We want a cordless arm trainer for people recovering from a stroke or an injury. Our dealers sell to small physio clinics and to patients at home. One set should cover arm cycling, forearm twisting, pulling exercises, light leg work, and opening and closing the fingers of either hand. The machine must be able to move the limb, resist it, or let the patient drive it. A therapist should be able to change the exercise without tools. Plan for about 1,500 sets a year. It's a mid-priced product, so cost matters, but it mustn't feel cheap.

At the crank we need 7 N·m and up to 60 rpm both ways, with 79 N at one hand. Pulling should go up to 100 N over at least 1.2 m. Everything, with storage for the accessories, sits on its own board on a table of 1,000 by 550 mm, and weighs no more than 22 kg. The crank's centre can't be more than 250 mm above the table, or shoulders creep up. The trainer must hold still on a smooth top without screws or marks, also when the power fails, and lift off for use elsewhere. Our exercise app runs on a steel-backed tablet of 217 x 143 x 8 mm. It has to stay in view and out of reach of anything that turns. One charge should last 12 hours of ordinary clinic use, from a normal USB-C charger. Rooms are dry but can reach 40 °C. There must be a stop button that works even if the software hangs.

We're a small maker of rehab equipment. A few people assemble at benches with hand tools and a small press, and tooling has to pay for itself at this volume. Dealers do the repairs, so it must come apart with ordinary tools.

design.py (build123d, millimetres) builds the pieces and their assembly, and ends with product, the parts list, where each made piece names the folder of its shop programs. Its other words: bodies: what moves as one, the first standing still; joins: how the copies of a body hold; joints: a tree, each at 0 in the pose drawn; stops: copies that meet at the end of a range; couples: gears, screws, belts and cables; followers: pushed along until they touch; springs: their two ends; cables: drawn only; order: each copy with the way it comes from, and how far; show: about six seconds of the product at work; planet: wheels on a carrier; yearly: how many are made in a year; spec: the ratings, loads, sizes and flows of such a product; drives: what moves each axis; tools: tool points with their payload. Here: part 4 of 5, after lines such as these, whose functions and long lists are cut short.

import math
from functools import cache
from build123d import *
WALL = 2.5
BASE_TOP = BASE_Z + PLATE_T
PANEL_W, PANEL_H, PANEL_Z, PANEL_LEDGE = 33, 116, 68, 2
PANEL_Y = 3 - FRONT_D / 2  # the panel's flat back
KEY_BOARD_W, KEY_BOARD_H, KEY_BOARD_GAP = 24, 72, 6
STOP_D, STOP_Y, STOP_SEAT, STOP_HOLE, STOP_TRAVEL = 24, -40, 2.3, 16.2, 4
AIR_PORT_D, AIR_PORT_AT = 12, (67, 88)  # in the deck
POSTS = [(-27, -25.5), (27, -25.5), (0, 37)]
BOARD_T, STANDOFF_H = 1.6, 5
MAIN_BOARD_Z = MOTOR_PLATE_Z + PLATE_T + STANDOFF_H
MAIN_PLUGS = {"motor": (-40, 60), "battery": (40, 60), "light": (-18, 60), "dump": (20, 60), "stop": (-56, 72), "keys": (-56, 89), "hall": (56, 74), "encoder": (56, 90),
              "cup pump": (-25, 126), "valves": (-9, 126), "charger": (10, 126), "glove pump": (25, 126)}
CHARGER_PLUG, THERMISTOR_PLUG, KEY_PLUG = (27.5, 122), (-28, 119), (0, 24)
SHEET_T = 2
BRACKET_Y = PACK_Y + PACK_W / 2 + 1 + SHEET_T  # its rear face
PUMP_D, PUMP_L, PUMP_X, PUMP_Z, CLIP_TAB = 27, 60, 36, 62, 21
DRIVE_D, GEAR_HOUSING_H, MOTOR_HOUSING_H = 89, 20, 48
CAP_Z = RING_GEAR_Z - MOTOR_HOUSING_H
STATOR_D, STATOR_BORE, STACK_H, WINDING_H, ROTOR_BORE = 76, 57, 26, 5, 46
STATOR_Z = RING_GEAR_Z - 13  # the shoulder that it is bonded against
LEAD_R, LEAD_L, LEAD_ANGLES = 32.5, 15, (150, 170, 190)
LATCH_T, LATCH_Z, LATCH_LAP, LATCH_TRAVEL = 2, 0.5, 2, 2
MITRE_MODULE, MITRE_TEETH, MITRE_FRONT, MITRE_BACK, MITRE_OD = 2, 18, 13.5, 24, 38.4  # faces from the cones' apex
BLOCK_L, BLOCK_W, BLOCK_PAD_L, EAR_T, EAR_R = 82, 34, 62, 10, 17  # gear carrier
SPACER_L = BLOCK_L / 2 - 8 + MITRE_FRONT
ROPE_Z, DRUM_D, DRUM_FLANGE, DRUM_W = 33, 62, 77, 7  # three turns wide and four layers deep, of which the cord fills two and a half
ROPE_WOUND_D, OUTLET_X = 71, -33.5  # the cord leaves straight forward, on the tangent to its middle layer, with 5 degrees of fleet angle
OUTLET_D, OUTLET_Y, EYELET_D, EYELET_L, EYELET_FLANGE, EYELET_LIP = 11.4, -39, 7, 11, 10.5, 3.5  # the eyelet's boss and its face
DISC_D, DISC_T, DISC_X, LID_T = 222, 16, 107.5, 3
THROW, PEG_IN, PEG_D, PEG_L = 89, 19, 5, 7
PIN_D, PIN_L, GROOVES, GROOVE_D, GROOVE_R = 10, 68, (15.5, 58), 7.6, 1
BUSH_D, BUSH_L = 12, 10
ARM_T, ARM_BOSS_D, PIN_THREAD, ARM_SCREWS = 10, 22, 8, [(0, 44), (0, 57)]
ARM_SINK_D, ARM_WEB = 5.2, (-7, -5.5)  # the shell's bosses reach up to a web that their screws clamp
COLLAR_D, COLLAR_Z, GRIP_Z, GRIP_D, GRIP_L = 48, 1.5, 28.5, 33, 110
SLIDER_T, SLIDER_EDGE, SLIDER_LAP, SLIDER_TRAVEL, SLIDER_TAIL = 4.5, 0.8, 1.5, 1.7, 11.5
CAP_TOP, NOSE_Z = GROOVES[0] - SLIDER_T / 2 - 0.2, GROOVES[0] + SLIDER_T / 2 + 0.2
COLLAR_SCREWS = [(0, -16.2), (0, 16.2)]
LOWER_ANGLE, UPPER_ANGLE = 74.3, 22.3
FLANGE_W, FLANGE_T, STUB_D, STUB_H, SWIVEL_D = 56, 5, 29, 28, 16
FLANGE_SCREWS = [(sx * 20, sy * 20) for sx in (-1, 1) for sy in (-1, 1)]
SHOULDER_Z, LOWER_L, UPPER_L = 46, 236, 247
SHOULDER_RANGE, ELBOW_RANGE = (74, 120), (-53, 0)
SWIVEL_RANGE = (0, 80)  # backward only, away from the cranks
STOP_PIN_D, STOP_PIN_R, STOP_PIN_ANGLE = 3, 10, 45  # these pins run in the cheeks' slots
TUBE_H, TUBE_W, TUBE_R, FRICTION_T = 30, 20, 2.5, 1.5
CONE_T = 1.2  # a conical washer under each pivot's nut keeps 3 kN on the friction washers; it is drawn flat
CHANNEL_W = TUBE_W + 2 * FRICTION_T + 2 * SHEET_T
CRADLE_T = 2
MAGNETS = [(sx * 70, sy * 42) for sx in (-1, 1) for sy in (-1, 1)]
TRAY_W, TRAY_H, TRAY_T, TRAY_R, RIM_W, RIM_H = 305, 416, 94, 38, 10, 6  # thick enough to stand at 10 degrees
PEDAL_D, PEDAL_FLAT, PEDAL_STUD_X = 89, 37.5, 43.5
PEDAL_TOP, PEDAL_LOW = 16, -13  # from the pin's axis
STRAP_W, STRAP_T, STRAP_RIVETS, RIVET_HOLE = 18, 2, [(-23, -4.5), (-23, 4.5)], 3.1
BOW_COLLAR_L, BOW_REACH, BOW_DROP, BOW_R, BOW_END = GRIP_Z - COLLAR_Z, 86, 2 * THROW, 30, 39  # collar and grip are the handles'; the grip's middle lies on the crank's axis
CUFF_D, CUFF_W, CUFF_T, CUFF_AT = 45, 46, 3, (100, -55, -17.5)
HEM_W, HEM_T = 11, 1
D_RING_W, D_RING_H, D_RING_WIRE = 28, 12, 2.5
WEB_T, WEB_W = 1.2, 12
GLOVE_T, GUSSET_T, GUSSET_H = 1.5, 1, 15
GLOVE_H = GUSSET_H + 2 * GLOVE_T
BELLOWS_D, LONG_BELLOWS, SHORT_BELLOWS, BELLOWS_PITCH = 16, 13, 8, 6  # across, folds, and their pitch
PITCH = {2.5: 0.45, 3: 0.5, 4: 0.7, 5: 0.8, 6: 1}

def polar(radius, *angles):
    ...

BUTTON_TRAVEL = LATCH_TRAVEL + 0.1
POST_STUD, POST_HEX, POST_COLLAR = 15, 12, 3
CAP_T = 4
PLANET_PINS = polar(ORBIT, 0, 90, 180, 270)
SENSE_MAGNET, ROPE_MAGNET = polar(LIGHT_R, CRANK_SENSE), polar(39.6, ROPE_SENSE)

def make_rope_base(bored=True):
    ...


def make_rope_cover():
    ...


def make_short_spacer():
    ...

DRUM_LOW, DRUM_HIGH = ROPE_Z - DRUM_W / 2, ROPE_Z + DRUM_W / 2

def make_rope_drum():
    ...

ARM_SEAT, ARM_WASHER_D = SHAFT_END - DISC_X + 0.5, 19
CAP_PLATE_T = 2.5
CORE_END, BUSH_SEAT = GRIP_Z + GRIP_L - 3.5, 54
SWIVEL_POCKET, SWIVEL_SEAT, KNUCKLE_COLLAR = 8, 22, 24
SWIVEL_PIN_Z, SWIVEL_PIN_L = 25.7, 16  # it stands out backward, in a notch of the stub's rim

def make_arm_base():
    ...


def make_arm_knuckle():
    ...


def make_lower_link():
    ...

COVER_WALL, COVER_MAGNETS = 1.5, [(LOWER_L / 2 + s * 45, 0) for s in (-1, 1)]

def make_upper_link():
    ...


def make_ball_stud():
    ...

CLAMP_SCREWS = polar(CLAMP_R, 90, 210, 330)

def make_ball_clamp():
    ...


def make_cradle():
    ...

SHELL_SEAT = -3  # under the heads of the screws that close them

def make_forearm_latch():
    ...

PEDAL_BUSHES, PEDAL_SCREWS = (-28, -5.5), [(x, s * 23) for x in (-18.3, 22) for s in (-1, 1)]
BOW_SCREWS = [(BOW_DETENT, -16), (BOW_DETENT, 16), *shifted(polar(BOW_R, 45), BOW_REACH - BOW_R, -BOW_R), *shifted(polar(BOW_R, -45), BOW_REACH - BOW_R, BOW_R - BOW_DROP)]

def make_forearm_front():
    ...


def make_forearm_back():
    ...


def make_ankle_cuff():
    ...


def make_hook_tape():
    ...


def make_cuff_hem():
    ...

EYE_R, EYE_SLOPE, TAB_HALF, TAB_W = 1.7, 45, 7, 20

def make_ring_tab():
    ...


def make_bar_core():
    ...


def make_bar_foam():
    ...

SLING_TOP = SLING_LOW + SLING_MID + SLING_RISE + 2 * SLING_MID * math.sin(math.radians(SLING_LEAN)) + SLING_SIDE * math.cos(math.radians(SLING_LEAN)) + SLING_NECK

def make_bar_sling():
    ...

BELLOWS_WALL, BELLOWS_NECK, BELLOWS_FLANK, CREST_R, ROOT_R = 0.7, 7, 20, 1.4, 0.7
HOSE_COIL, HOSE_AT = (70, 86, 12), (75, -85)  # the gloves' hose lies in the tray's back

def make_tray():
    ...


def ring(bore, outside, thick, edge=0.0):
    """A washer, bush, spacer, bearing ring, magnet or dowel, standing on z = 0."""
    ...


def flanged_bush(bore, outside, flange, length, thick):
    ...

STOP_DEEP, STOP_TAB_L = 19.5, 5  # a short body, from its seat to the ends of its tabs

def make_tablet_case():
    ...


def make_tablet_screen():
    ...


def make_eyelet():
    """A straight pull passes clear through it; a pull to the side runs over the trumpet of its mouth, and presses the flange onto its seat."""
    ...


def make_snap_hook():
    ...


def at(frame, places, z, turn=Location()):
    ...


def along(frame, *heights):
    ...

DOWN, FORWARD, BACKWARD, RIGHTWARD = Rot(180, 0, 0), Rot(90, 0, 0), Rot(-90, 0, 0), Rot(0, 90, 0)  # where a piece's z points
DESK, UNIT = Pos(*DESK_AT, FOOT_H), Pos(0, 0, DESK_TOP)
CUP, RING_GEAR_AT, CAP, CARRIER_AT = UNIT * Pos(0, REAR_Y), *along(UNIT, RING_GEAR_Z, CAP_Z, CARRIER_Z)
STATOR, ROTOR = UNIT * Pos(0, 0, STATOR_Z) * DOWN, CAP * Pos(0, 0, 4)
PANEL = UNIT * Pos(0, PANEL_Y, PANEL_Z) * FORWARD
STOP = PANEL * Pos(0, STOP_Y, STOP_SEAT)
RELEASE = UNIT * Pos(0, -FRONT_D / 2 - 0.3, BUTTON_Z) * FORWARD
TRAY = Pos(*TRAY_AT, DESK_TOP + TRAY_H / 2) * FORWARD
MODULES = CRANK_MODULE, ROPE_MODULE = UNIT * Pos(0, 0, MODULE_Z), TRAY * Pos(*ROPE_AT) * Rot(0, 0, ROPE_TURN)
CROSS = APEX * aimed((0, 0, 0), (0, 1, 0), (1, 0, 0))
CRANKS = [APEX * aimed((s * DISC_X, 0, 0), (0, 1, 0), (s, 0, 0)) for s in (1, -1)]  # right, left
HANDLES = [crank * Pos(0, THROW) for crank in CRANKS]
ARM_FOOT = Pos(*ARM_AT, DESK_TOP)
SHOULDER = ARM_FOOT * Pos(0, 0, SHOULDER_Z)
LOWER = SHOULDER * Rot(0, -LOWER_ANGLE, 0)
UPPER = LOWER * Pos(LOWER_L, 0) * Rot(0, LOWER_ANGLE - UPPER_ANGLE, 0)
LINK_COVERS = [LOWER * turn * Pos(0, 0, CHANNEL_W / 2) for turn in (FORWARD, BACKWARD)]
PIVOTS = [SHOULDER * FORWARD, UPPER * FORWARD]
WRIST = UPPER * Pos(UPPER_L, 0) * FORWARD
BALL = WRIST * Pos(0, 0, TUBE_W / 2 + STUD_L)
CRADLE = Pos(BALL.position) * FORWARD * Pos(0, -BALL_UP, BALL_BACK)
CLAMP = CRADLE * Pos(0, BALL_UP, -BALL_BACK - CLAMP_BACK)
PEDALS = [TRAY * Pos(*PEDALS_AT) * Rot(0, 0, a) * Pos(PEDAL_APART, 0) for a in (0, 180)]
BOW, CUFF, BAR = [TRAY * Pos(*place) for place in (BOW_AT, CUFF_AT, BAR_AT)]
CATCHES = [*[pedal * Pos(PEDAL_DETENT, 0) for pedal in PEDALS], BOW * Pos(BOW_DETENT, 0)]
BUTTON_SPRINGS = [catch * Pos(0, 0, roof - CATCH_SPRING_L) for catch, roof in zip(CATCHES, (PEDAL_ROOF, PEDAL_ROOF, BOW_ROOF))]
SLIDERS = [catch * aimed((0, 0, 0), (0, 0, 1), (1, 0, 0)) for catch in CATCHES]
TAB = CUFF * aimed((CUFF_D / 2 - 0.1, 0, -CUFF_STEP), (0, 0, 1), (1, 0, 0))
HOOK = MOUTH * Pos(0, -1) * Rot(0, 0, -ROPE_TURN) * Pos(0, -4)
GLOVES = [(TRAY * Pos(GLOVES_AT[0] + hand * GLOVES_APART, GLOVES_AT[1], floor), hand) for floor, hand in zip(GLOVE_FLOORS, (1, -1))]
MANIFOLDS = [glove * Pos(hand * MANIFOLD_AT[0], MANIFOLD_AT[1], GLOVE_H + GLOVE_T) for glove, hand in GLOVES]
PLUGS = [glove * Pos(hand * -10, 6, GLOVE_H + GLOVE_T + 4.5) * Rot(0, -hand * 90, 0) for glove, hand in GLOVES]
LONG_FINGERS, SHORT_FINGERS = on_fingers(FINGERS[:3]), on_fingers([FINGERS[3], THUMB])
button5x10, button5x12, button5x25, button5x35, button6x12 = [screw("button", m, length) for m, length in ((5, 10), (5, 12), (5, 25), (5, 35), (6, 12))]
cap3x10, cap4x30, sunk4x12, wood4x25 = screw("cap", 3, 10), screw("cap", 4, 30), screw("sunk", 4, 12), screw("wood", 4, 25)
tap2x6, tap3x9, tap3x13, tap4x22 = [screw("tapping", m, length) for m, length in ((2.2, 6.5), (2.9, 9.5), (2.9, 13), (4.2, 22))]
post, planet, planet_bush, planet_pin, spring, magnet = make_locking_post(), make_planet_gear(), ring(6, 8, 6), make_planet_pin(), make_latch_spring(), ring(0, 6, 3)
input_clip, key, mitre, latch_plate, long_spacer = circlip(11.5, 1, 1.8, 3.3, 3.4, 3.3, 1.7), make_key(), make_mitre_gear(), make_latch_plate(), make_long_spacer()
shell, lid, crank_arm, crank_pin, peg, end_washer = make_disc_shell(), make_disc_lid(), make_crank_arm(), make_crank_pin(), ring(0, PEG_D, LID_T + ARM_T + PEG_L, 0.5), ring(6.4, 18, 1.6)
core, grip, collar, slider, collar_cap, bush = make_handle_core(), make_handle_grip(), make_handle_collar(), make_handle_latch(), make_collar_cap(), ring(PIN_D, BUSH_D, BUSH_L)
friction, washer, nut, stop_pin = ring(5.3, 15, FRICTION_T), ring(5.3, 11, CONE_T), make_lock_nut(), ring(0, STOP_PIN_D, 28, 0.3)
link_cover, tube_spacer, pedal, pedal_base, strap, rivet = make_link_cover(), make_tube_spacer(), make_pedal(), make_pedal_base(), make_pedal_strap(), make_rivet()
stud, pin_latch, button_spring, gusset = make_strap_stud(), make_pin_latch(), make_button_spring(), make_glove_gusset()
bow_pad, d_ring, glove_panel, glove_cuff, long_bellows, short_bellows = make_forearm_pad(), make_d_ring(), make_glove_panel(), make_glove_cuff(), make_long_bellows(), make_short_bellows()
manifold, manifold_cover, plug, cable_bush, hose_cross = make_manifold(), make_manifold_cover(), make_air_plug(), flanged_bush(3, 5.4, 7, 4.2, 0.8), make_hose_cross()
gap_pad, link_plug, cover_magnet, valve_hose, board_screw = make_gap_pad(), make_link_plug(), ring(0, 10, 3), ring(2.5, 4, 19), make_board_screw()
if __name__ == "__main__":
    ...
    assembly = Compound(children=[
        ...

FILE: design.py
        *[place * long_spacer for place in along(CROSS, -BLOCK_L / 2 - SPACER_L, MITRE_FRONT - SPACER_L)],  # Long spacer
        CROSS * Pos(0, 0, MITRE_BACK) * make_short_spacer(),  # Short spacer-1
        *[crank * crank_arm for crank in CRANKS],  # Crank arm
        *[crank * shell for crank in CRANKS],  # Disc shell
        *[crank * lid for crank in CRANKS],  # Disc lid
        *[place * tap2x6 for crank in CRANKS for place in at(crank, ARM_SCREWS, ARM_WEB[1])],  # Disc screw
        *[crank * Pos(0, 0, ARM_SEAT) * end_washer for crank in CRANKS],  # Crank washer
        *[crank * Pos(0, 0, ARM_SEAT + 1.6) * button6x12 for crank in CRANKS],  # Crank screw with thread lock
        *[handle * crank_pin for handle in HANDLES],  # Crank pin
        *[handle * Pos(0, -PEG_IN, -LID_T - ARM_T) * peg for handle in HANDLES],  # Locking peg
        *[handle * core for handle in HANDLES],  # Handle core
        *[place * bush for handle in HANDLES for place in along(handle, NOSE_Z + 0.5, BUSH_SEAT - BUSH_L)],  # Handle bush
        *[handle * Pos(0, 0, GRIP_Z) * grip for handle in HANDLES],  # Handle grip
        *[handle * collar for handle in HANDLES],  # Handle collar
        *[handle * Pos(0, 0, GROOVES[0]) * slider for handle in HANDLES],  # Handle latch
        *[handle * Pos(0, 0, CAP_TOP) * collar_cap for handle in HANDLES],  # Collar cap
        *[place * tap3x9 for handle in HANDLES for place in at(handle, COLLAR_SCREWS, CAP_TOP - CAP_PLATE_T, DOWN)],  # Collar screw
        ARM_FOOT * make_arm_base(),  # Arm base-1
        *[place * wood4x25 for place in at(ARM_FOOT, FLANGE_SCREWS, FLANGE_T)],  # Arm base screw
        ARM_FOOT * Pos(0, 0, SWIVEL_SEAT) * flanged_bush(SWIVEL_D + 0.06, SWIVEL_D + 2.06, KNUCKLE_COLLAR, 13, 1),  # Swivel bush-1
        ARM_FOOT * Pos(0, 0, SWIVEL_POCKET - 1.5) * ring(5.3, 24, 1.5),  # Swivel disc-1
        ARM_FOOT * Pos(0, 0, SWIVEL_POCKET - 2) * ring(5.3, 10, 0.5),  # Spring washer-1
        ARM_FOOT * Pos(0, 0, SWIVEL_POCKET - 2) * DOWN * button5x10,  # Swivel screw with thread lock-1
        SHOULDER * make_arm_knuckle(),  # Arm knuckle-1
        ARM_FOOT * Pos(0, STUB_D / 2 - 0.2, SWIVEL_PIN_Z) * FORWARD * ring(0, STOP_PIN_D, SWIVEL_PIN_L, 0.3),  # Swivel pin-1
        LOWER * make_lower_link(),  # Lower link-1
        *[place * link_cover for place in LINK_COVERS],  # Link cover
        *[place * cover_magnet for cover in LINK_COVERS for place in at(cover, COVER_MAGNETS, 0)],  # Cover magnet
        UPPER * make_upper_link(),  # Upper link-1
        *[UPPER * Pos(x, 0) * Rot(0, a, 0) * link_plug for x, a in ((0, -90), (UPPER_L, 90))],  # Link plug
        *[place * Pos(0, 0, SHEET_T - TUBE_W / 2) * tube_spacer for place in (PIVOTS[1], WRIST)],  # Tube spacer
        *[place * friction for pivot in PIVOTS for place in along(pivot, TUBE_W / 2, -TUBE_W / 2 - FRICTION_T)],  # Friction washer
        *[pivot * Pos(0, 0, CHANNEL_W / 2) * button5x35 for pivot in PIVOTS],  # Pivot bolt
        *[pivot * DOWN * Pos(0, 0, CHANNEL_W / 2) * washer for pivot in PIVOTS],  # Pivot washer
        *[pivot * DOWN * Pos(0, 0, CHANNEL_W / 2 + CONE_T) * nut for pivot in PIVOTS],  # Pivot nut
        *[pivot * Pos(*polar(STOP_PIN_R, a)[0], -14) * stop_pin for pivot, a in zip(PIVOTS, (STOP_PIN_ANGLE, 0))],  # Stop pin
        BALL * make_ball_stud(),  # Ball stud-1
        WRIST * DOWN * Pos(0, 0, TUBE_W / 2) * button5x25,  # Ball stud screw-1
        CRADLE * make_cradle(),  # Cradle-1
        CLAMP * make_ball_clamp(),  # Ball clamp-1
        *[place * tap3x9 for place in at(CLAMP, CLAMP_SCREWS, -SHEET_T, DOWN)],  # Ball clamp screw
        *[place * magnet for place in at(CRADLE, MAGNETS, CRADLE_T - 3)],  # Cradle magnet
        CRADLE * Pos(0, 0, CRADLE_T) * make_tablet_case(),  # Tablet-1
        CRADLE * Pos(0, 0, CRADLE_T) * make_tablet_screen(),  # Tablet screen-1
        TRAY * make_tray(),  # Tray-1
        ROPE_MODULE * make_rope_base(),  # Rope module base-1
        ROPE_MODULE * Pos(*ROPE_MAGNET[0], -5) * ring(0, 10, 5, 0.15),  # Rope module magnet-1
        ROPE_MODULE * make_rope_cover(),  # Rope module cover-1
        ROPE_MODULE * make_rope_drum(),  # Rope drum-1
        ROPE_MODULE * Pos(0, 0, DRUM_LOW + 0.3) * ring(DRUM_D, ROPE_WOUND_D, DRUM_W - 0.6, 0.6),  # Rope-1
        ROPE_MODULE * Pos(OUTLET_X, OUTLET_Y, ROPE_Z) * FORWARD * make_eyelet(),  # Rope eyelet-1
        HOOK * make_snap_hook(),  # Snap hook-1
        *[place * pedal for place in PEDALS],  # Pedal
        *[place * pedal_base for place in PEDALS],  # Pedal base
        *[place * tap3x13 for pedal_at in PEDALS for place in at(pedal_at, PEDAL_SCREWS, SHELL_SEAT, DOWN)],  # Pedal screw
        *[place * Pos(x, 0) * RIGHTWARD * bush for place in PEDALS for x in PEDAL_BUSHES],  # Pedal bush
        *[place * Rot(0, 0, 180) * strap for place in PEDALS],  # Pedal strap
        *[place * rivet for pedal_at in PEDALS for place in at(pedal_at, STRAP_RIVETS, PEDAL_TOP + STRAP_T)],  # Strap rivet
        *[place * Pos(PEDAL_STUD_X, 0) * RIGHTWARD * stud for place in PEDALS],  # Strap stud
        *[place * pin_latch for place in SLIDERS[:2]],  # Pin latch
        SLIDERS[2] * make_forearm_latch(),  # Forearm latch-1
        *[place * button_spring for place in BUTTON_SPRINGS],  # Button spring
        BOW * make_forearm_front(),  # Forearm handle front-1
        BOW * make_forearm_back(),  # Forearm handle back-1
        *[place * tap3x13 for place in at(BOW, BOW_SCREWS, SHELL_SEAT, DOWN)],  # Forearm handle screw
        *[BOW * Pos(BOW_REACH, -BOW_DROP / 2) * Rot(0, a, 0) * bow_pad for a in (0, 180)],  # Forearm pad
        CUFF * Rot(0, 180, 0) * make_ankle_cuff(),  # Ankle cuff-1
        CUFF * Rot(0, 180, 0) * make_hook_tape(),  # Hook tape-1
        CUFF * Pos(0, (HEM_W - CUFF_W) / 2) * Rot(0, 180, 0) * make_cuff_hem(),  # Cuff hem-1
        TAB * make_ring_tab(),  # Ring tab-1
        *[place * Rot(0, -90, 0) * d_ring for place in (TAB * Pos(TAB_HALF, 0, WEB_T + D_RING_WIRE / 2), BAR * BACKWARD * Pos(0.05 - D_RING_WIRE / 2, 0, SLING_TOP + 4))],  # D-ring
        BAR * RIGHTWARD * make_bar_core(),  # Bar core-1
        BAR * RIGHTWARD * make_bar_foam(),  # Bar foam-1
        BAR * BACKWARD * make_bar_sling(),  # Bar sling-1
        *[glove * Pos(0, 0, z) * Rot(0, 90 - hand * 90, 0) * glove_panel for glove, hand in GLOVES for z in (GLOVE_T / 2, GLOVE_H - GLOVE_T / 2)],  # Glove panel
        *[glove * Pos(0, 0, GLOVE_H / 2) * Rot(0, 90 - hand * 90, 0) * BACKWARD * gusset for glove, hand in GLOVES],  # Glove gusset
        *[glove * Pos(0, 0, GLOVE_H) * glove_cuff for glove, _ in GLOVES],  # Glove cuff
        *[place * long_bellows for place in LONG_FINGERS],  # Long bellows
        *[place * short_bellows for place in SHORT_FINGERS],  # Short bellows
        *[place * manifold for place in MANIFOLDS],  # Manifold
        *[place * manifold_cover for place in MANIFOLDS],  # Manifold cover
        *[place * plug for place in PLUGS],  # Glove plug
        TRAY * Pos(*HOSE_AT, 1 - TRAY_T) * ring(*HOSE_COIL, 1.5),  # Glove hose-1
    ])


# ================================================================ product
def spot(frame, x=0, y=0, z=0):
    return [round(v, 3) for v in (frame * Pos(x, y, z)).position]


def way(frame, x, y, z):
    return [round(v, 5) for v in (frame * Pos(x, y, z)).position - frame.position]


def each(name, *numbers):
    return [f"{name}-{k}" for k in numbers]


def first(name, count):
    return each(name, *range(1, count + 1))


def one(*names):
    return [f"{name}-1" for name in names]


def made(folder, material, finish, **more):
    return {"folder": folder, "material": material, "finish": finish, **more}


def bought(name, material=None, finish=None, grams=None, **more):
    return {"bought": name, **{word: value for word, value in (("material", material), ("finish", finish), ("grams", grams)) if value}, **more}


def thread(male, d, pitch, z0, z1, x=0, y=0):
    return {"male": male, "d": d, "pitch": pitch, "from": [x, y, z0], "to": [x, y, z1]}


VIOLET, GREY, BLACK, WHITE = "#45428a plastic", "#7f8082 plastic", "#18181a plastic", "#f1f1f1 plastic"
ALU, EXTRUDED, SHEET_ALU, GEAR_STEEL, STAINLESS, SHELL = "aluminium 6061-T6", "aluminium 6063-T6", "aluminium 5052-H32", "alloy steel 42CrMo4", "stainless steel 303", "PC-ABS"
MOTOR = f"frameless torque motor {STATOR_D} x {STACK_H}, bore {ROTOR_BORE}, 1.5 N m continuous, Hall sensors"  # wound for 0.152 N m an ampere; the rating holds inside the shut body
OUTPUT_BEARING = "sealed deep-groove ball bearing 6807-2RS, 35 x 47 x 7"
STOP_SWITCH = "emergency stop switch 16 mm, short body, twist release, 2 NC, 30 V 1 A"
TABLET = "tablet computer 9.7 inch with its own cell, steel-backed"

PIECES = {
    "Desk": made("desk", "MDF", "white paint"),
    "Foot plate": made("foot_plate", SHEET_ALU, "aluminium"),
    "Suction cup": made("suction_cup", "rubber NBR", "black rubber"),
    "Cup disc": made("cup_disc", "mild steel S235", "zinc steel"),
    "Base plate": made("base_plate", SHEET_ALU, "aluminium"),
    "Pillar": made("pillar", ALU, "aluminium"),
    "Battery pad": made("battery_pad", "foam", "black foam"),
    "Battery bracket": made("battery_bracket", "galvanised steel DX51D", "zinc steel"),
    "Charger board": made("charger_board", "FR4", "green plastic"),
    "Main board": made("main_board", "FR4", "green plastic"),
    "Key board": made("key_board", "FR4", "green plastic"),
    "Light board": made("light_board", "FR4", "white plastic"),
    "Motor plate": made("motor_plate", SHEET_ALU, "aluminium"),
    "Motor housing": made("motor_housing", ALU, "aluminium"),
    "Rotor shaft": made("rotor_shaft", GEAR_STEEL, "steel"),
    "Magnet holder": made("magnet_holder", "brass C360", "brass"),
    "Rotor hub": made("rotor_hub", "aluminium 7075-T6", "aluminium"),
    "Motor cap": made("motor_cap", ALU, "aluminium"),
    "Sun gear": made("sun_gear", GEAR_STEEL, "steel"),
    "Ring gear": made("ring_gear", GEAR_STEEL, "steel"),
    "Planet gear": made("planet_gear", GEAR_STEEL, "steel"),
    "Planet pin": made("planet_pin", GEAR_STEEL, "steel"),
    "Thrust washer": made("thrust_washer", "acetal (POM)", WHITE),
    "Planet carrier": made("planet_carrier", GEAR_STEEL, "steel"),
    "Gear housing": made("gear_housing", ALU, "aluminium", threads=[thread(False, 6, PITCH[6], GEAR_HOUSING_H, GEAR_HOUSING_H - 10, *p) for p in POSTS]),
    "Sleeve": made("sleeve", EXTRUDED, "aluminium"),
    "Key panel": made("key_panel", SHELL, "#0b0b0c plastic"),
    "Keypad": made("keypad", "silicone", "#16353c plastic"),  # translucent, so that the keys' lamps shine through
    "Deck": made("deck", SHELL, "#b9b9bc plastic"),
    "Light ring": made("light_ring", "PC", "#4cc4e6 plastic"),
    "Locking post": made("locking_post", GEAR_STEEL, "nickel", threads=[thread(True, 6, PITCH[6], -WALL - 2, -POST_STUD)]),
    "Release button": made("release_button", STAINLESS, "stainless steel"),
    "Latch spring": made("latch_spring", "stainless steel 304", "stainless steel"),
    "Crank module base": made("crank_base", SHELL, VIOLET),
    "Crank module cover": made("crank_cover", SHELL, VIOLET),
    "Gear carrier": made("gear_carrier", ALU, "aluminium"),
    "Carrier plate": made("carrier_plate", SHEET_ALU, "aluminium"),
    "Latch plate": made("latch_plate", "stainless steel 304", "stainless steel"),
    "Input shaft": made("input_shaft", GEAR_STEEL, "steel"),
    "Mitre gear": made("mitre_gear", "sintered steel", "blackened steel"),
    "Cross shaft": made("cross_shaft", GEAR_STEEL, "steel"),
    "Long spacer": made("long_spacer", ALU, "aluminium"),
    "Index spacer": made("index_spacer", ALU, "aluminium"),
    "Short spacer": made("short_spacer", ALU, "aluminium"),
    "Crank arm": made("crank_arm", "aluminium 7075-T6", "aluminium", threads=[thread(False, PIN_THREAD, 1, -LID_T, -LID_T - ARM_T, 0, THROW)]),
    "Disc shell": made("disc_shell", SHELL, VIOLET),
    "Disc lid": made("disc_lid", SHELL, VIOLET),
    "Crank pin": made("crank_pin", GEAR_STEEL, "steel", threads=[thread(True, PIN_THREAD, 1, -LID_T - 2, -LID_T - ARM_T)]),
    "Handle core": made("handle_core", ALU, "aluminium"),
    "Handle grip": made("handle_grip", "silicone", GREY),
    "Handle collar": made("handle_collar", SHELL, VIOLET),
    "Handle latch": made("handle_latch", "PA6-GF30", VIOLET),
    "Collar cap": made("collar_cap", SHELL, VIOLET),
    "Arm base": made("arm_base", ALU, "white paint"),
    "Arm knuckle": made("arm_knuckle", ALU, "white paint"),
    "Lower link": made("lower_link", "structural steel S355", "white paint"),
    "Link cover": made("link_cover", "ABS", WHITE),
    "Upper link": made("upper_link", EXTRUDED, "white paint"),
    "Link plug": made("link_plug", "ABS", WHITE),
    "Tube spacer": made("tube_spacer", ALU, "aluminium"),
    "Ball stud": made("ball_stud", STAINLESS, "stainless steel"),
    "Ball clamp": made("ball_clamp", "stainless steel 304", "stainless steel"),
    "Cradle": made("cradle", SHELL, "#dcdcde plastic"),
    "Tray": made("tray", "foam", "#333435 foam"),
    "Rope module base": made("rope_base", SHELL, VIOLET),
    "Rope module cover": made("rope_cover", SHELL, VIOLET),
    "Rope shaft": made("rope_shaft", GEAR_STEEL, "steel"),
    "Rope drum": made("rope_drum", ALU, "aluminium"),
    "Pedal": made("pedal", "PA6-GF30", VIOLET),
    "Pedal base": made("pedal_base", "PA6-GF30", VIOLET),
    "Pin latch": made("pin_latch", "acetal (POM)", VIOLET),
    "Forearm latch": made("forearm_latch", "PA6-GF30", VIOLET),
    "Button spring": made("button_spring", "stainless steel 304", "stainless steel"),
    "Pedal strap": made("pedal_strap", "leather", "#8a5a38 leather"),
    "Forearm handle front": made("forearm_front", "PA6-GF30", VIOLET),
    "Forearm handle back": made("forearm_back", "PA6-GF30", VIOLET),
    "Forearm pad": made("forearm_pad", "TPU", GREY),
    "Ankle cuff": made("ankle_cuff", "fabric", "#262628 fabric"),
    "Hook tape": made("hook_tape", "fabric", "#18181a fabric"),
    "Cuff hem": made("cuff_hem", "fabric", "#1e1e20 fabric"),
    "Ring tab": made("ring_tab", "fabric", "#262628 fabric"),
    "Bar core": made("bar_core", ALU, "aluminium"),
    "Bar foam": made("bar_foam", "foam", "#2a2a2b foam"),
    "Bar sling": made("bar_sling", "fabric", "#18181a fabric"),
    "Glove panel": made("glove_panel", "fabric", "#e89a4a fabric"),
    "Glove gusset": made("glove_gusset", "fabric", "#141416 fabric"),
    "Glove cuff": made("glove_cuff", "fabric", "#141416 fabric"),
    "Long bellows": made("long_bellows", "PVC", "#1b1620 plastic"),
    "Short bellows": made("short_bellows", "PVC", "#1b1620 plastic"),
    "Manifold cover": made("manifold_cover", "ABS", "#2b2540 plastic"),
    "Battery": bought("lithium-ion pack 6S2P 18650, 22.2 V 6.4 Ah, 15 A, with protection board, fuse and two thermistors", "steel", "#2a62b8 plastic", 620),
    "Air pump": bought("diaphragm air pump 370, 24 V 4 W, -60 to 100 kPa", "steel", "steel", 62),
    "Air valve": bought("miniature 3/2 solenoid air valve 24 V 1.5 W", "steel", "zinc steel", 16),
    "Dump valve": bought("miniature 2/2 solenoid air valve, normally open, 24 V 1.5 W, orifice 2", "steel", "zinc steel", 14),
    "Dump hose": bought("silicone air hose 4 x 2.5, 39 long", "silicone", "white rubber", 0.35),
    "Hose tee": bought("barbed tee for 4 mm air hose", "PA6", WHITE, 0.2),
    "Pump clip": bought("rubber-lined P-clip 27 x 12, M3", "steel", "black rubber", 9),
    "Hose barb": bought("hose barb M5 for 4 x 2.5 hose, with sealing ring", "brass", "brass", 2.5, threads=[thread(True, 5, PITCH[5], 0, -4)]),
    "Glove socket": bought("panel quick coupling M12 x 1 for 4 mm air hose", "acetal (POM)", BLACK, 2.5, threads=[thread(True, AIR_PORT_D, 1, 0, -8)]),
    "Glove socket nut": bought("panel nut M12 x 1, 15 across flats", "brass", "nickel", 2, threads=[thread(False, AIR_PORT_D, 1, 0, -3)]),
    "Glove plug": bought("quick coupling plug for 4 mm air hose", "brass", "chrome", 5),
    "Glove hose": bought("air hose 4 x 2.5, 1.2 m, with quick coupling and plug, coiled", "TPU", BLACK, 20),
    "Valve hose": bought("silicone air hose 4 x 2.5, 19 long", "silicone", "white rubber", 0.2),
    "Manifold": bought("five-way barbed air manifold", "ABS", BLACK, 1.5),
    "Braking resistor": bought("aluminium-clad wirewound resistor 6.8 ohm 50 W", "aluminium", "brass", 32),
    "Stator": bought(MOTOR, "steel", "steel", 324),  # with the copper in its slots
    "Stator windings": bought(MOTOR, "copper", "copper", 85),  # the end turns
    "Stator leads": bought(MOTOR, "FR4", "green plastic", 3.1),
    "Rotor": bought(MOTOR, "steel", "nickel", 173),
    "Thermal pad": bought("self-adhesive silicone thermal gap pad 32 x 14 x 6, 3 W/mK", "silicone", "#8d97a3 rubber", 7),
    "Encoder": bought("on-axis magnetic encoder board, 14 bit, SPI, 3.3 V", "FR4", "green plastic", 4),
    "Encoder magnet": bought("diametrically magnetised NdFeB disc 6 x 3 for on-axis encoders", "steel", "nickel", 0.65),
    "Antenna": bought("self-adhesive flexible 2.4 GHz antenna with U.FL lead, 150 long", "FR4", BLACK, 1),
    "Stop switch": bought(STOP_SWITCH, "PA6", BLACK, 9, threads=[thread(True, 16, 1, 0, -10)]),
    "Stop button": bought(STOP_SWITCH, "PA6", "#f0303a plastic", 4),
    "Stop switch nut": bought("panel nut M16 x 1, 19 across flats", "brass", "nickel", 3, threads=[thread(False, 16, 1, 0, -3)]),
    "Tablet": bought(TABLET, "steel", "#0b0b0c plastic", 380),
    "Tablet screen": bought(TABLET, "glass", "#8fb6c9 plastic", 70),
    "Desk foot": bought("lever suction cup 60 x 40 with two screw ears, level-swinging lever, non-marking rubber", "PA6", BLACK, 80),
    "Unit foot": bought("screw-on rubber foot 20 x 10 with steel washer", "rubber", "black rubber", 3),
    "Board screw": bought("button head screw M3 x 5 with captive spring washer", "steel", "zinc steel", 0.6, threads=[thread(True, 3, PITCH[3], 0, -4.6)]),
    "Standoff": bought("male-female hexagon standoff M3 x 5 + 6, 5.5 across flats, brass", "brass", "brass", 1.2, threads=[thread(True, 3, PITCH[3], -0.75, -6), thread(False, 3, PITCH[3], STANDOFF_H, 1.5)]),
    **{f"{name} bearing {part}": bought(f"BEARING {size}") for name, size in (("Rotor", 688), ("Input", 6901), ("Cross", 6001)) for part in ("inner", "outer")},
    **{f"Output bearing {part}": bought(OUTPUT_BEARING, "steel", "steel", grams) for part, grams in (("inner", 11), ("outer", 17))},
    "Bearing wave washer": bought("wave spring washer for a 688 bearing, 12.2 x 15.8", "spring steel", "blackened steel", 0.1),
    "Planet bush": bought("wrapped composite bush 6 x 8 x 6", "steel", "bronze", 0.9),
    **{name: bought("wrapped composite bush 10 x 12 x 10", "steel", "bronze", 2.6) for name in ("Handle bush", "Pedal bush")},
    "Output circlip": bought("shaft circlip DIN 471 35 x 1.5, groove 33 x 1.6", "spring steel", "blackened steel", 4),
    "Input circlip": bought("shaft circlip DIN 471 12 x 1, groove 11.5 x 1.1", "spring steel", "blackened steel", 0.5),
    "Key": bought("parallel key DIN6885 A 4 x 4 x 10, steel C45", "steel", "steel", 1.15),
    "Crank washer": bought("large or penny washer ISO7093 M6, 18 x 1.6, zinc steel", "steel", "zinc steel", 2.8),
    "Swivel disc": bought("penny washer M5, 24 x 1.5, zinc steel", "steel", "zinc steel", 5),
    "Swivel bush": bought("flanged nylon bush 16 x 18 x 14, flange 24 x 1", "PA6", WHITE, 1.2),
    "Cable bush": bought("flanged rubber cable bush for a 5 mm hole, bore 3", "rubber", "black rubber", 0.1),
    "Hose cross": bought("barbed cross for 4 mm air hose", "PA6", WHITE, 0.3),
    "Pivot washer": bought("conical spring washer DIN 6796 M5, 11 x 1.2", "spring steel", "blackened steel", 0.7),
    "Locking peg": bought("hardened dowel pin 5 m6 x 20, steel, ISO 8734", "steel", "steel", 3.08),  # with the pin, it takes the forearm handle's torque
    "Stop pin": bought("hardened dowel pin 3 m6 x 28, steel, ISO 8734", "steel", "steel", 1.55),
    "Swivel pin": bought("hardened dowel pin 3 m6 x 16, steel, ISO 8734", "steel", "steel", 0.9),
    "Friction washer": bought("fibre friction washer 5.3 x 15 x 1.5", "phenolic laminate", "#d9d9d9 plastic", 0.3),
    "Strap stud": bought("collar stud for leather straps, head 5.8, for a 2.5 panel", "brass", "nickel", 2),
    "Rope": bought("braided Dyneema cord 2 mm x 1.6 m, 2 kN", "fabric", "black fabric", 4),
    "Rope eyelet": bought("flanged ceramic trumpet eyelet 3 x 7 x 11, polished, mouth R3.5", "ceramic", BLACK, 2),
    "Snap hook": bought("snap hook 20 x 3 with a load-bearing gate, hardened stainless, working load 400 N", "stainless steel 420", "stainless steel", 3),
    "D-ring": bought("welded D-ring 25 x 2.5", "steel", "nickel", 3),
    **{name: bought(size) for size, names in {
        "ISO7380 M3x4": ["Air part screw"], "ISO7380 M3x6": ["Resistor screw"], "ISO7380 M4x8": ["Unit foot screw", "Cup screw"], "ISO7380 M4x10": ["Bracket screw"], "ISO7380 M4x12": ["Sleeve screw", "Deck screw"],
        "ISO7380 M5x10": ["Swivel screw with thread lock"], "ISO7380 M5x12": ["Pillar screw with thread lock"], "ISO7380 M5x25": ["Ball stud screw"],
        "ISO7380 M5x35": ["Pivot bolt"], "ISO7380 M6x12": ["Crank screw with thread lock"], "ISO4762 M3x10": ["Motor cap screw"], "ISO4762 M4x30": ["Tie screw"],
        "ISO10642 M4x12": ["Drive screw", "Gear carrier screw with thread lock"], "TAPPING 2.2x6.5": ["Key board screw", "Disc screw"],
        "TAPPING 2.9x9.5": ["Collar screw", "Ball clamp screw"], "TAPPING 2.9x13": ["Cover screw", "Pedal screw", "Forearm handle screw"], "TAPPING 4.2x22": ["Desk foot screw"], "WOOD 4x25": ["Arm base screw", "Foot plate screw"],
        "ISO7040 M5": ["Pivot nut"], "MAGNET 5x2": ["Index magnet"], "MAGNET 10x5": ["Rope module magnet"],
        "DIN137 M5": ["Spring washer"], "DIN6799 3.2": ["Button clip"], "RIVET 3x4.5": ["Strap rivet"], "MAGNET 10x3": ["Cover magnet"], "MAGNET 6x3": ["Module magnet", "Cradle magnet"]}.items() for name in names},
}

SIDES, SHAFTS = {1: "right", 2: "left"}, {1: "Input shaft-1", 2: "Rope shaft-1"}
PIN_LATCHES = {1: "Pin latch-1", 2: "Pin latch-2", 3: "Forearm latch-1"}

BODIES = {
    "frame": one("Desk"),
    "rotor": one("Rotor shaft", "Rotor hub", "Rotor", "Sun gear", "Magnet holder", "Encoder magnet") + first("Rotor bearing inner", 2),
    "output": one("Planet carrier", "Output circlip", "Input shaft", "Input circlip", "Key", "Mitre gear") + first("Planet pin", 4) + first("Output bearing inner", 2) + first("Input bearing inner", 2),
    **{f"planet {k}": [f"Planet gear-{k}", f"Planet bush-{k}"] for k in range(1, 5)},
    "crank": [*one("Cross shaft", "Short spacer", "Index spacer", "Index magnet"), "Mitre gear-2", "Key-3", *first("Long spacer", 2), *first("Disc screw", 4),
              *[c for name in ("Cross bearing inner", "Crank arm", "Disc shell", "Disc lid", "Crank washer", "Crank screw with thread lock", "Crank pin", "Locking peg") for c in first(name, 2)]],
    **{f"{side} handle": [*[f"{name}-{k}" for name in ("Handle core", "Handle grip", "Handle collar", "Collar cap")], f"Latch spring-{k + 3}",
                          *each("Handle bush", 2 * k - 1, 2 * k), *each("Collar screw", 2 * k - 1, 2 * k)] for k, side in SIDES.items()},
    **{f"{side} latch": [f"Handle latch-{k}"] for k, side in SIDES.items()},
    "module latch": ["Latch plate-1"], "rope latch": ["Latch plate-2"], "release": one("Release button", "Button clip"), "stop": one("Stop button"),
    **{f"pin latch {k}": [latch] for k, latch in PIN_LATCHES.items()},
    "drum": [*one("Rope drum", "Rope", "Rope shaft"), "Input circlip-2", "Key-2", *each("Input bearing inner", 3, 4)],
    "knuckle": one("Arm knuckle", "Swivel disc", "Swivel screw with thread lock", "Stop pin", "Swivel pin", "Spring washer"),
    "lower link": [*one("Lower link"), *first("Friction washer", 4), *first("Cover magnet", 4), *[c for name in ("Link cover", "Pivot bolt", "Pivot washer", "Pivot nut") for c in first(name, 2)]],
    "upper link": [*one("Upper link", "Ball stud", "Ball stud screw"), *first("Link plug", 2), *first("Tube spacer", 2), "Stop pin-2"],
    "tablet": [*one("Cradle", "Ball clamp", "Tablet", "Tablet screen"), *first("Ball clamp screw", 3), *first("Cradle magnet", 4)],
}


def joined(how, *groups):
    """Each group is a copy and the copies that are joined to it."""
    return [[group[0], other, how] for group in groups for other in group[1:]]


JOINS = [
    # In use the cup's vacuum holds the unit to the desk; the battery is squeezed between its pads; tab and sling are sewn shut round their rings
    *joined("rests", one("Desk", "Suction cup") + first("Unit foot", 2), one("Battery pad", "Battery"), one("Tray", "Bar foam"), one("Ring tab", "D-ring"),
            ["Bar sling-1", "D-ring-2", "Bar core-1"]),
    # The grips take a silicone adhesive, and the lower rotor bearing is bonded while its wave washer loads it.
    *joined("glue", one("Desk", "Tray"), one("Cup disc", "Suction cup"), one("Battery pad", "Base plate"), ["Battery pad-2", "Battery bracket-1"], one("Motor plate", "Thermal pad"), ["Base plate-1", "Thermal pad-2"],
            one("Motor housing", "Stator"),
            one("Motor cap", "Rotor bearing outer"), one("Rotor hub", "Rotor"), one("Magnet holder", "Rotor shaft", "Encoder magnet"), one("Sleeve", "Key panel"), one("Deck", "Antenna", "Light board", "Light ring"),
            one("Crank module base", "Module magnet"), one("Rope module base", "Rope module magnet"), one("Cross shaft", "Index magnet"), one("Cradle") + first("Cradle magnet", 4), one("Rope module cover", "Rope eyelet"),
            one("Forearm handle front", "Forearm pad"), ["Forearm handle back-1", "Forearm pad-2"], one("Bar core", "Bar foam"), one("Upper link") + first("Link plug", 2),
            one("Tablet", "Tablet screen"), *[[f"Link cover-{k}", *each("Cover magnet", 2 * k - 1, 2 * k)] for k in SIDES], *[[f"Disc shell-{k}", f"Disc lid-{k}"] for k in SIDES], *[[f"Handle core-{k}", f"Handle collar-{k}", f"Handle grip-{k}"] for k in SIDES],
            *[[f"Glove cuff-{k}", f"Manifold-{k}", f"Manifold cover-{k}"] for k in SIDES]),
    *joined("press", one("Rotor shaft", "Rotor hub", "Sun gear") + first("Rotor bearing inner", 2), ["Motor housing-1", "Rotor bearing outer-2"],
            one("Planet carrier") + first("Planet pin", 4) + first("Output bearing inner", 2), one("Gear housing") + first("Output bearing outer", 2),
            *[[f"Valve hose-{k}", f"Air valve-{k}", f"Hose cross-{k}"] for k in SIDES], one("Dump hose", "Dump valve", "Hose tee"),
            *[[f"Planet gear-{k}", f"Planet bush-{k}"] for k in range(1, 5)], one("Gear carrier") + first("Input bearing outer", 2) + first("Cross bearing outer", 2),
            one("Rope module base") + each("Input bearing outer", 3, 4), one("Cross shaft") + first("Cross bearing inner", 2),
            *[[shaft, *each("Input bearing inner", 2 * k - 1, 2 * k)] for k, shaft in SHAFTS.items()], *[[f"Crank arm-{k}", f"Locking peg-{k}"] for k in SIDES],
            *[[f"Handle core-{k}", *each("Handle bush", 2 * k - 1, 2 * k)] for k in SIDES], one("Arm base", "Swivel bush"), one("Motor cap") + first("Cable bush", 4), one("Arm knuckle", "Stop pin", "Swivel pin"), ["Upper link-1", "Stop pin-2"],
            one("Tray", "Rope module cover", "Forearm handle back", "Ankle cuff", "Glove hose") + first("Pedal base", 2) + each("Glove panel", 1, 3)),
    *joined("clamp", *[[f"Pump clip-{k}", f"Air pump-{k}"] for k in SIDES]),
    *joined("snap", one("Planet carrier", "Output circlip"), one("Release button", "Button clip"), *[[shaft, f"Input circlip-{k}"] for k, shaft in SHAFTS.items()]),
    *joined("magnet", one("Tablet") + first("Cradle magnet", 4), one("Lower link") + first("Cover magnet", 4)),
    *joined("stake", *[[f"Pedal-{k}", *each("Strap rivet", 2 * k - 1, 2 * k)] for k in SIDES]),
    *joined("linked", one("Rope drum", "Rope")),
    # Sewn loops of thread hold the bellows on the fingers
    *joined("sew", one("Ankle cuff", "Ring tab", "Hook tape", "Cuff hem"),
            *[[f"Glove gusset-{k}", *each("Glove panel", 2 * k - 1, 2 * k)] for k in SIDES],
            *[[f"Glove panel-{2 * k}", f"Glove cuff-{k}", *each("Long bellows", *range(3 * k - 2, 3 * k + 1)), *each("Short bellows", 2 * k - 1, 2 * k)] for k in SIDES]),
]


def joint(name, kind, on, frame, axis=(0, 0, 1), moves=None, **more):
    return {"name": name, "type": kind, "on": on, "moves": moves or name, "at": spot(frame), "axis": way(frame, *axis), **more}


JOINTS = [
    joint("crank", "hinge", "frame", CROSS),
    joint("output", "hinge", "frame", CARRIER_AT),
    joint("rotor", "hinge", "frame", ROTOR),
    *[joint(f"planet {k}", "hinge", "output", place) for k, place in enumerate(at(RING_GEAR_AT, PLANET_PINS, 5), 1)],
    *[joint(f"{side} handle", "hinge", "crank", HANDLES[k - 1] * Pos(0, 0, GRIP_Z)) for k, side in SIDES.items()],
    *[joint(f"{side} latch", "slide", f"{side} handle", HANDLES[k - 1] * Pos(0, 0, GROOVES[0]), (1, 0, 0), range=[0, SLIDER_TRAVEL]) for k, side in SIDES.items()],
    joint("release", "slide", "frame", RELEASE, (0, 0, -1), range=[0, BUTTON_TRAVEL]),
    joint("module latch", "slide", "frame", CRANK_MODULE, (0, 1, 0), range=[0, LATCH_TRAVEL]),
    joint("rope latch", "slide", "frame", ROPE_MODULE, (0, 1, 0), range=[0, LATCH_TRAVEL]),
    joint("stop", "slide", "frame", STOP, (0, 0, -1), range=[0, STOP_TRAVEL], holds_by=one("Stop button", "Stop switch")),
    *[joint(f"pin latch {k}", "slide", "frame", place, range=[0, SLIDER_TRAVEL]) for k, place in enumerate(CATCHES, 1)],
    joint("drum", "hinge", "frame", ROPE_MODULE),  # on the unit the motor drives it, and 1400 of rope ends its travel after 6.6 turns
    joint("swivel", "hinge", "frame", SHOULDER, moves="knuckle", range=list(SWIVEL_RANGE), holds_by=one("Swivel bush", "Arm knuckle")),
    joint("shoulder", "hinge", "knuckle", PIVOTS[0], moves="lower link", range=[a - LOWER_ANGLE for a in SHOULDER_RANGE], holds_by=one("Friction washer", "Arm knuckle")),
    joint("elbow", "hinge", "lower link", PIVOTS[1], moves="upper link", range=[a + LOWER_ANGLE - UPPER_ANGLE for a in ELBOW_RANGE], holds_by=["Friction washer-3", "Upper link-1"]),
    joint("tablet", "ball", "upper link", Pos(BALL.position) * FORWARD, range={"tilt": [-12, 12], "lean": [-12, 12], "turn": [-90, 90]}, holds_by=one("Ball clamp", "Ball stud")),
]


def put(copies, frame, side, travel, **more):
    return {"put": copies, "from": way(frame, *side), "travel": travel, **more}


def group(name, start, *steps):
    return {"group": name, "steps": [{"put": start}, *steps]}


def rings(name, *numbers):
    return each(f"{name} bearing inner", *numbers) + each(f"{name} bearing outer", *numbers)


ABOVE, BELOW, FRONT, REAR, RIGHT, LEFT = (0, 0, 1), (0, 0, -1), (0, -1, 0), (0, 1, 0), (1, 0, 0), (-1, 0, 0)


def input_steps(k, wheel):
    """A tube backs the lower bearing's inner ring while the shaft is pressed in; the upper bearing follows, pressed on both rings, with the shaft's head on the anvil."""
    module = MODULES[k - 1]
    return [put(rings("Input", 2 * k - 1), module, BELOW, 20), put([SHAFTS[k]], module, BELOW, 70), put(rings("Input", 2 * k), module, ABOVE, 50),
            {"put": [f"Key-{k}"], "path": [way(module, 5, 0, 0), way(module, 5, 0, 45)]}, put([wheel], module, ABOVE, 50), put([f"Input circlip-{k}"], module, ABOVE, 40)]


def crank_steps(k):
    crank = CRANKS[k - 1]
    return [group(f"crank {k}", [f"Crank arm-{k}"], put([f"Locking peg-{k}", f"Crank pin-{k}"], crank, ABOVE, 20), put([f"Disc shell-{k}"], crank, BELOW, 30),
                  put(each("Disc screw", 2 * k - 1, 2 * k), crank, ABOVE, 15)),
            put([f"@crank {k}"], crank, ABOVE, 40), put([f"Crank washer-{k}"], crank, ABOVE, 15), put([f"Crank screw with thread lock-{k}"], crank, ABOVE, 25), put([f"Disc lid-{k}"], crank, ABOVE, 80)]


def handle_group(k, rest):
    """A handle is built, and the crank's pin is pushed into it while the button is held in."""
    handle = HANDLES[k - 1]
    return group(f"handle {k}", [f"Handle core-{k}"], put([f"Handle bush-{2 * k}"], handle, BELOW, 45), put([f"Handle bush-{2 * k - 1}"], handle, BELOW, 15),
                 put([f"Handle collar-{k}"], handle, BELOW, 20), put([f"Handle grip-{k}"], handle, ABOVE, 115),
                 {"put": [f"Handle latch-{k}"], "path": [way(handle, 3.6, 0, 0), way(handle, 3.6, 0, -25)]}, put([f"Latch spring-{k + 3}"], handle, BELOW, 20),
                 put([f"Collar cap-{k}"], handle, BELOW, 15), put(each("Collar screw", 2 * k - 1, 2 * k), handle, BELOW, 25),
                 put([rest], handle, BELOW, 75, aside={f"Handle latch-{k}": way(handle, SLIDER_LAP, 0, 0)}))


def friction_steps(k):
    return [put([f"Friction washer-{2 * k - 1}"], PIVOTS[k - 1], ABOVE, 10), put([f"Friction washer-{2 * k}"], PIVOTS[k - 1], BELOW, 10)]


def pivot_steps(k):
    pivot = PIVOTS[k - 1]
    return [put([f"Pivot bolt-{k}"], pivot, ABOVE, 40), put([f"Pivot washer-{k}"], pivot, BELOW, 10), put([f"Pivot nut-{k}"], pivot, BELOW, 10), put([f"Stop pin-{k}"], pivot, ABOVE, 32)]


def catch_steps(k):
    return [put([f"Button spring-{k}"], TRAY, BELOW, 25), put([PIN_LATCHES[k]], TRAY, BELOW, 25)]


def pedal_steps(k):
    """A pedal is built lying on its tread."""
    pedal = PEDALS[k - 1]
    return [group(f"pedal {k}", [f"Pedal-{k}"], put([f"Strap stud-{k}"], TRAY, BELOW, 10), {"put": [f"Pedal strap-{k}"], "path": [way(pedal, 6, 0, 0), way(pedal, 6, 0, 30)]},
                  put(each("Strap rivet", 2 * k - 1, 2 * k), TRAY, BELOW, 25), put(each("Pedal bush", 2 * k - 1, 2 * k), TRAY, BELOW, 10), *catch_steps(k),
                  put([f"Pedal base-{k}"], TRAY, BELOW, 25), put(each("Pedal screw", *range(4 * k - 3, 4 * k + 1)), TRAY, BELOW, 25)), put([f"@pedal {k}"], TRAY, ABOVE, 65)]


def glove_steps(k):
    return [group(f"glove {k}", [f"Glove panel-{2 * k - 1}"], put([f"Glove gusset-{k}"], TRAY, ABOVE, 10), put([f"Glove panel-{2 * k}"], TRAY, ABOVE, 10), put([f"Glove cuff-{k}"], TRAY, FRONT, 65),
                  put(each("Long bellows", *range(3 * k - 2, 3 * k + 1)) + each("Short bellows", 2 * k - 1, 2 * k), TRAY, ABOVE, 15), put([f"Manifold-{k}"], TRAY, ABOVE, 15),
                  put([f"Manifold cover-{k}"], TRAY, ABOVE, 15), put([f"Glove plug-{k}"], TRAY, ABOVE, 15)), put([f"@glove {k}"], TRAY, ABOVE, 75)]


ORDER = [
    {"put": one("Desk")}, put(first("Desk foot", 4), DESK, BELOW, 10), put(first("Desk foot screw", 8), DESK, BELOW, 60),
    put(one("Foot plate"), UNIT, ABOVE, 10), put(first("Foot plate screw", 2), UNIT, ABOVE, 30),
    group("unit", one("Base plate"),
          put(first("Pillar", 4), UNIT, ABOVE, 10), put(first("Pillar screw with thread lock", 4), UNIT, BELOW, 20), put(first("Unit foot", 2), UNIT, BELOW, 10), put(first("Unit foot screw", 2), UNIT, BELOW, 20),
          group("cup", one("Cup disc"), put(one("Suction cup"), UNIT, BELOW, 10), put(one("Hose barb"), UNIT, ABOVE, 10)),
          put(["@cup"], UNIT, BELOW, 25), put(first("Cup screw", 2), UNIT, ABOVE, 15),
          put(one("Battery pad"), UNIT, ABOVE, 100), put(one("Battery"), UNIT, ABOVE, 100), put(["Battery pad-2"], UNIT, ABOVE, 30), put(one("Battery bracket"), UNIT, ABOVE, 100),
          put(first("Bracket screw", 2) + one("Braking resistor") + first("Standoff", 2) + ["Thermal pad-2"], UNIT, ABOVE, 100), put(one("Charger board"), UNIT, ABOVE, 100),
          put(first("Resistor screw", 2) + first("Board screw", 2), UNIT, ABOVE, 100),
          put(first("Pump clip", 2) + first("Air valve", 3), UNIT, REAR, 60), put(first("Air part screw", 8), UNIT, REAR, 40), put(first("Air pump", 2), UNIT, ABOVE, 80),
          put(first("Valve hose", 2), UNIT, REAR, 20), put(first("Hose cross", 2), UNIT, REAR, 20),
          put(one("Dump valve"), UNIT, ABOVE, 20), put(each("Air part screw", 9, 10), UNIT, ABOVE, 20), put(one("Dump hose"), UNIT, REAR, 20), put(one("Hose tee"), UNIT, REAR, 20),
          group("drive", one("Motor housing"),
                put(one("Stator", "Stator windings", "Stator leads"), UNIT, BELOW, 50),
                group("rotor", one("Rotor shaft"), put(one("Rotor hub"), UNIT, BELOW, 40), put(one("Rotor"), UNIT, ABOVE, 60), put(rings("Rotor", 1), UNIT, BELOW, 15),
                      put(rings("Rotor", 2), UNIT, ABOVE, 20), put(one("Magnet holder"), UNIT, BELOW, 10), put(one("Encoder magnet"), UNIT, BELOW, 10)),
                put(["@rotor"], UNIT, BELOW, 60), put(one("Bearing wave washer"), UNIT, BELOW, 15), put(one("Motor cap"), UNIT, BELOW, 20), put(first("Motor cap screw", 4) + first("Cable bush", 4), UNIT, BELOW, 15),
                put(one("Sun gear"), UNIT, ABOVE, 15), put(each("Standoff", 7, 8), UNIT, BELOW, 15), put(one("Encoder"), UNIT, BELOW, 10), put(each("Board screw", 7, 8), UNIT, BELOW, 10),
                put(one("Thrust washer"), UNIT, ABOVE, 15), put(one("Ring gear"), UNIT, ABOVE, 15),
                *[step for k in range(1, 5) for step in (group(f"planet {k}", [f"Planet gear-{k}"], put([f"Planet bush-{k}"], UNIT, ABOVE, 10)), put([f"@planet {k}"], UNIT, ABOVE, 15))],
                # A tube backs the lower bearing's inner ring while the carrier is pressed in; the upper bearing follows, pressed on both rings, with the carrier on the anvil.
                group("output", one("Gear housing"), put(rings("Output", 1), UNIT, BELOW, 20),
                      group("carrier", one("Planet carrier"), put(first("Planet pin", 4), UNIT, BELOW, 10)), put(["@carrier"], UNIT, BELOW, 35),
                      put(rings("Output", 2), UNIT, ABOVE, 15), put(one("Output circlip"), UNIT, ABOVE, 10)),
                put(["@output"], UNIT, ABOVE, 15), put(first("Tie screw", 3), UNIT, ABOVE, 40),
                put(one("Motor plate"), UNIT, ABOVE, 10), put(first("Drive screw", 6), UNIT, ABOVE, 15)),
          put(["@drive"], UNIT, ABOVE, 100), put(each("Pillar screw with thread lock", 5, 6, 7, 8) + each("Standoff", 3, 4, 5, 6) + one("Thermal pad"), UNIT, ABOVE, 15),
          put(one("Main board"), UNIT, ABOVE, 10), put(each("Board screw", 3, 4, 5, 6), UNIT, ABOVE, 10),
          put(one("Sleeve"), UNIT, ABOVE, 135), put(first("Sleeve screw", 4), UNIT, BELOW, 25),
          group("panel", one("Key panel"), put(one("Stop switch", "Stop button"), PANEL, ABOVE, 35), put(one("Stop switch nut"), PANEL, BELOW, 35), put(one("Keypad"), PANEL, BELOW, 12),
                put(one("Key board"), PANEL, BELOW, 10), put(first("Key board screw", 4), PANEL, BELOW, 10)),
          put(["@panel"], PANEL, ABOVE, 35),
          group("deck", one("Deck"), put(one("Antenna"), UNIT, BELOW, 30), put(one("Light board"), UNIT, ABOVE, 10), put(one("Light ring"), UNIT, ABOVE, 10),
                put(one("Glove socket"), UNIT, ABOVE, 20), put(one("Glove socket nut"), UNIT, BELOW, 15)),
          put(["@deck"], UNIT, ABOVE, 35), put(first("Deck screw", 2), UNIT, ABOVE, 20), put(first("Locking post", 3), UNIT, ABOVE, 50),
          put(["Latch spring-3"], RELEASE, ABOVE, 30), put(one("Release button"), RELEASE, ABOVE, 35), put(one("Button clip"), UNIT, ABOVE, 25)),
    group("crank module", one("Crank module base"),
          group("gear set", one("Gear carrier"), *input_steps(1, "Mitre gear-1"), put(one("Latch plate"), UNIT, ABOVE, 50), put(["Mitre gear-2"], UNIT, ABOVE, 45),
                group("cross shaft", one("Cross shaft"), put(["Key-3"], CROSS, RIGHT, 10)), put(["@cross shaft"], UNIT, LEFT, 180),
                put(one("Short spacer"), UNIT, RIGHT, 80), put(["Long spacer-2"], UNIT, LEFT, 120), put(rings("Cross", 1), UNIT, RIGHT, 70), put(rings("Cross", 2), UNIT, LEFT, 70),
                put(one("Index spacer"), UNIT, RIGHT, 65), put(one("Index magnet"), CROSS, RIGHT, 10), put(one("Long spacer"), UNIT, LEFT, 65)),
          put(["@gear set"], UNIT, ABOVE, 60), put(one("Carrier plate"), UNIT, BELOW, 15), put(first("Gear carrier screw with thread lock", 4), UNIT, BELOW, 15),
          put(one("Latch spring", "Module magnet"), UNIT, ABOVE, 30),
          put(one("Crank module cover"), UNIT, ABOVE, 40), put(first("Cover screw", 4), UNIT, BELOW, 50), *crank_steps(1), *crank_steps(2)),
    handle_group(1, "@crank module"), handle_group(2, "@handle 1"),
    group("trainer", ["@handle 2"], put(["@unit"], UNIT, BELOW, 60, aside={"Latch plate-1": [0, LATCH_LAP, 0]})), put(["@trainer"], UNIT, ABOVE, 20),
    group("arm", one("Arm knuckle"),
          put(one("Swivel pin"), UNIT, REAR, 20), put(one("Swivel bush"), UNIT, BELOW, 20), put(one("Arm base"), UNIT, BELOW, 20), put(one("Swivel disc"), UNIT, BELOW, 10), put(one("Spring washer"), UNIT, BELOW, 10),
          put(one("Swivel screw with thread lock"), UNIT, BELOW, 20), *friction_steps(1), put(one("Lower link"), LOWER, RIGHT, 30), *pivot_steps(1),
          group("upper link", one("Upper link"), put(one("Tube spacer"), UPPER, LEFT, 25), put(["Tube spacer-2"], UPPER, RIGHT, 25),
                put(one("Link plug"), UPPER, LEFT, 15), put(["Link plug-2"], UPPER, RIGHT, 15), *friction_steps(2)),
          put(["@upper link"], UPPER, RIGHT, 35), *pivot_steps(2),
          *[step for k, cover in enumerate(LINK_COVERS, 1) for step in (group(f"link cover {k}", [f"Link cover-{k}"], put(each("Cover magnet", 2 * k - 1, 2 * k), cover, BELOW, 8)),
                                                                        put([f"@link cover {k}"], cover, ABOVE, 12))]),
    put(["@arm"], UNIT, ABOVE, 20), put(first("Arm base screw", 4), UNIT, ABOVE, 26),
    group("cradle", one("Cradle"), put(first("Cradle magnet", 4), CRADLE, ABOVE, 12), put(one("Ball stud"), CRADLE, BELOW, 15), put(one("Ball clamp"), BALL, BELOW, 20),
          put(first("Ball clamp screw", 3), CRADLE, BELOW, 15)),
    put(["@cradle"], BALL, ABOVE, 8), put(one("Ball stud screw"), BALL, BELOW, 30), put(one("Tablet", "Tablet screen"), CRADLE, ABOVE, 10),
    group("tray", one("Tray"),
          group("rope module", one("Rope module base"), put(one("Rope module magnet"), ROPE_MODULE, ABOVE, 30), *input_steps(2, "Rope drum-1")[:4], put(["Latch plate-2"], ROPE_MODULE, ABOVE, 40),
                put(["Latch spring-2"], ROPE_MODULE, ABOVE, 10), *input_steps(2, "Rope drum-1")[4:], {"put": one("Rope"), "in_place": "wound"}, put(one("Rope module cover"), ROPE_MODULE, ABOVE, 45),
                put(each("Cover screw", 5, 6), ROPE_MODULE, BELOW, 62), put(one("Rope eyelet"), ROPE_MODULE, FRONT, 16), put(one("Snap hook"), ROPE_MODULE, FRONT, 10)),
          put(["@rope module"], TRAY, ABOVE, 85), *pedal_steps(1), *pedal_steps(2),
          group("forearm handle", one("Forearm handle front"), *catch_steps(3), put(one("Forearm handle back"), TRAY, BELOW, 30), put(first("Forearm handle screw", 4), TRAY, BELOW, 25),
                put(one("Forearm pad"), TRAY, ABOVE, 20), put(["Forearm pad-2"], TRAY, BELOW, 20)), put(["@forearm handle"], TRAY, ABOVE, 45),
          group("ankle strap", one("Ankle cuff"), put(one("Hook tape"), TRAY, REAR, 50), put(one("Cuff hem"), TRAY, FRONT, 15), put(one("D-ring"), TRAY, RIGHT, 10), {"put": one("Ring tab"), "in_place": "threaded"}),
          put(["@ankle strap"], TRAY, ABOVE, 50),
          group("rope handle", one("Bar core"), put(one("Bar foam"), TRAY, RIGHT, 95), put(["D-ring-2"], TRAY, REAR, 10), {"put": one("Bar sling"), "in_place": "threaded"}),
          put(["@rope handle"], TRAY, ABOVE, 30), *glove_steps(2), *glove_steps(1), put(one("Glove hose"), TRAY, BELOW, 20)),
    put(["@tray"], UNIT, ABOVE, 100),
]


def cable(d, finish, frame, *bends):
    """A run from the first point to the last, with a bend of three diameters at each point between."""
    points = [(frame * Pos(*p)).position for p in bends]
    ways = [(b - a).normalized() for a, b in zip(points, points[1:])]
    through = [(points[0], ways[0])]
    for point, before, after in zip(points[1:], ways, ways[1:]):
        leg = 3.05 * d * math.tan(math.radians(before.get_angle(after)) / 2)
        through += [(point - before * leg, before), (point + after * leg, after)]
    return {"d": d, "finish": finish, "through": [["frame", [round(v, 2) for v in p], [round(v, 3) for v in w]] for p, w in through + [(points[-1], ways[-1])]]}


BOARD_TOP = MAIN_BOARD_Z + BOARD_T
PLUG_TOP, POWER_Z, PUMP_TOP = BOARD_TOP + 8, BOARD_TOP + 3, PUMP_Z + PUMP_L / 2


def lead(plug, d, finish, lane, *rest, beside=0, behind=0, above=0):
    """Up out of a plug of the main board, across to a lane beside the motor plate, and down."""
    x, y, z = MAIN_PLUGS[plug][0] + beside, MAIN_PLUGS[plug][1] + behind, PLUG_TOP + 3.1 * d + above
    return cable(d, finish, UNIT, (x, y, PLUG_TOP), (x, y, z), (*lane, z), (*lane, rest[0][2]), *rest)


def power_lead(plug, beside, finish, lane, *rest):
    x, y = MAIN_PLUGS[plug]
    return cable(1.8, finish, UNIT, (x + beside, y - 6, POWER_Z), (x + beside, y - 15, POWER_Z), (*lane, POWER_Z), (*lane, rest[0][2]), *rest)


def finger_hoses(k):
    hand, manifold = GLOVES[k][1], MANIFOLDS[k]
    necks = [(SHORT_FINGERS[2 * k + 1], SHORT_BELLOWS), *[(place, LONG_BELLOWS) for place in LONG_FINGERS[3 * k:3 * k + 3]], (SHORT_FINGERS[2 * k], SHORT_BELLOWS)]
    ends = [(neck * Pos(0, 0, BELLOWS_PITCH * folds + BELLOWS_NECK), manifold * Pos(hand * 5 * i, 7, 3) * FORWARD) for i, (neck, folds) in enumerate(necks, -2)]
    ends.append((manifold * Pos(0, -7, 3) * FORWARD, PLUGS[k] * Pos(0, 0, -5)))
    ends[0] = (ends[0][0], manifold * Pos(hand * -26, 19, 4) * Rot(0, hand * 90, 0), ends[0][1])  # the thumb's hose comes in from the side
    return [{"d": 2.5, "finish": "black rubber", "through": [["frame", spot(end), way(end, *ABOVE)] for end in run]} for run in ends]


VALVE_PORT_Y = BRACKET_Y + 17
RED_WIRE, BLACK_WIRE, GREY_WIRE, HOSE = "red plastic", "black plastic", "grey plastic", "white rubber"
POLES = [(-1, RED_WIRE), (1, BLACK_WIRE)]
RESISTOR_Z, STOP_BACK, KEY_PLUG_AT = BASE_TOP + 7, PANEL_Y - STOP_SEAT + STOP_DEEP, (KEY_PLUG[0] - 3, PANEL_Y + KEY_BOARD_GAP + BOARD_T + 2, PANEL_Z + KEY_PLUG[1])
WINDING_END = STATOR_Z - STACK_H - WINDING_H
PHASE_Z, HALL_Z, ENCODER_Z = WINDING_END - LEAD_L - 6, CAP_Z - CAP_T - 7, CAP_Z - CAP_T - 9  # where these leads run under the motor
STOP_DIP = 6  # the stop switch's leads dip under the motor's cap
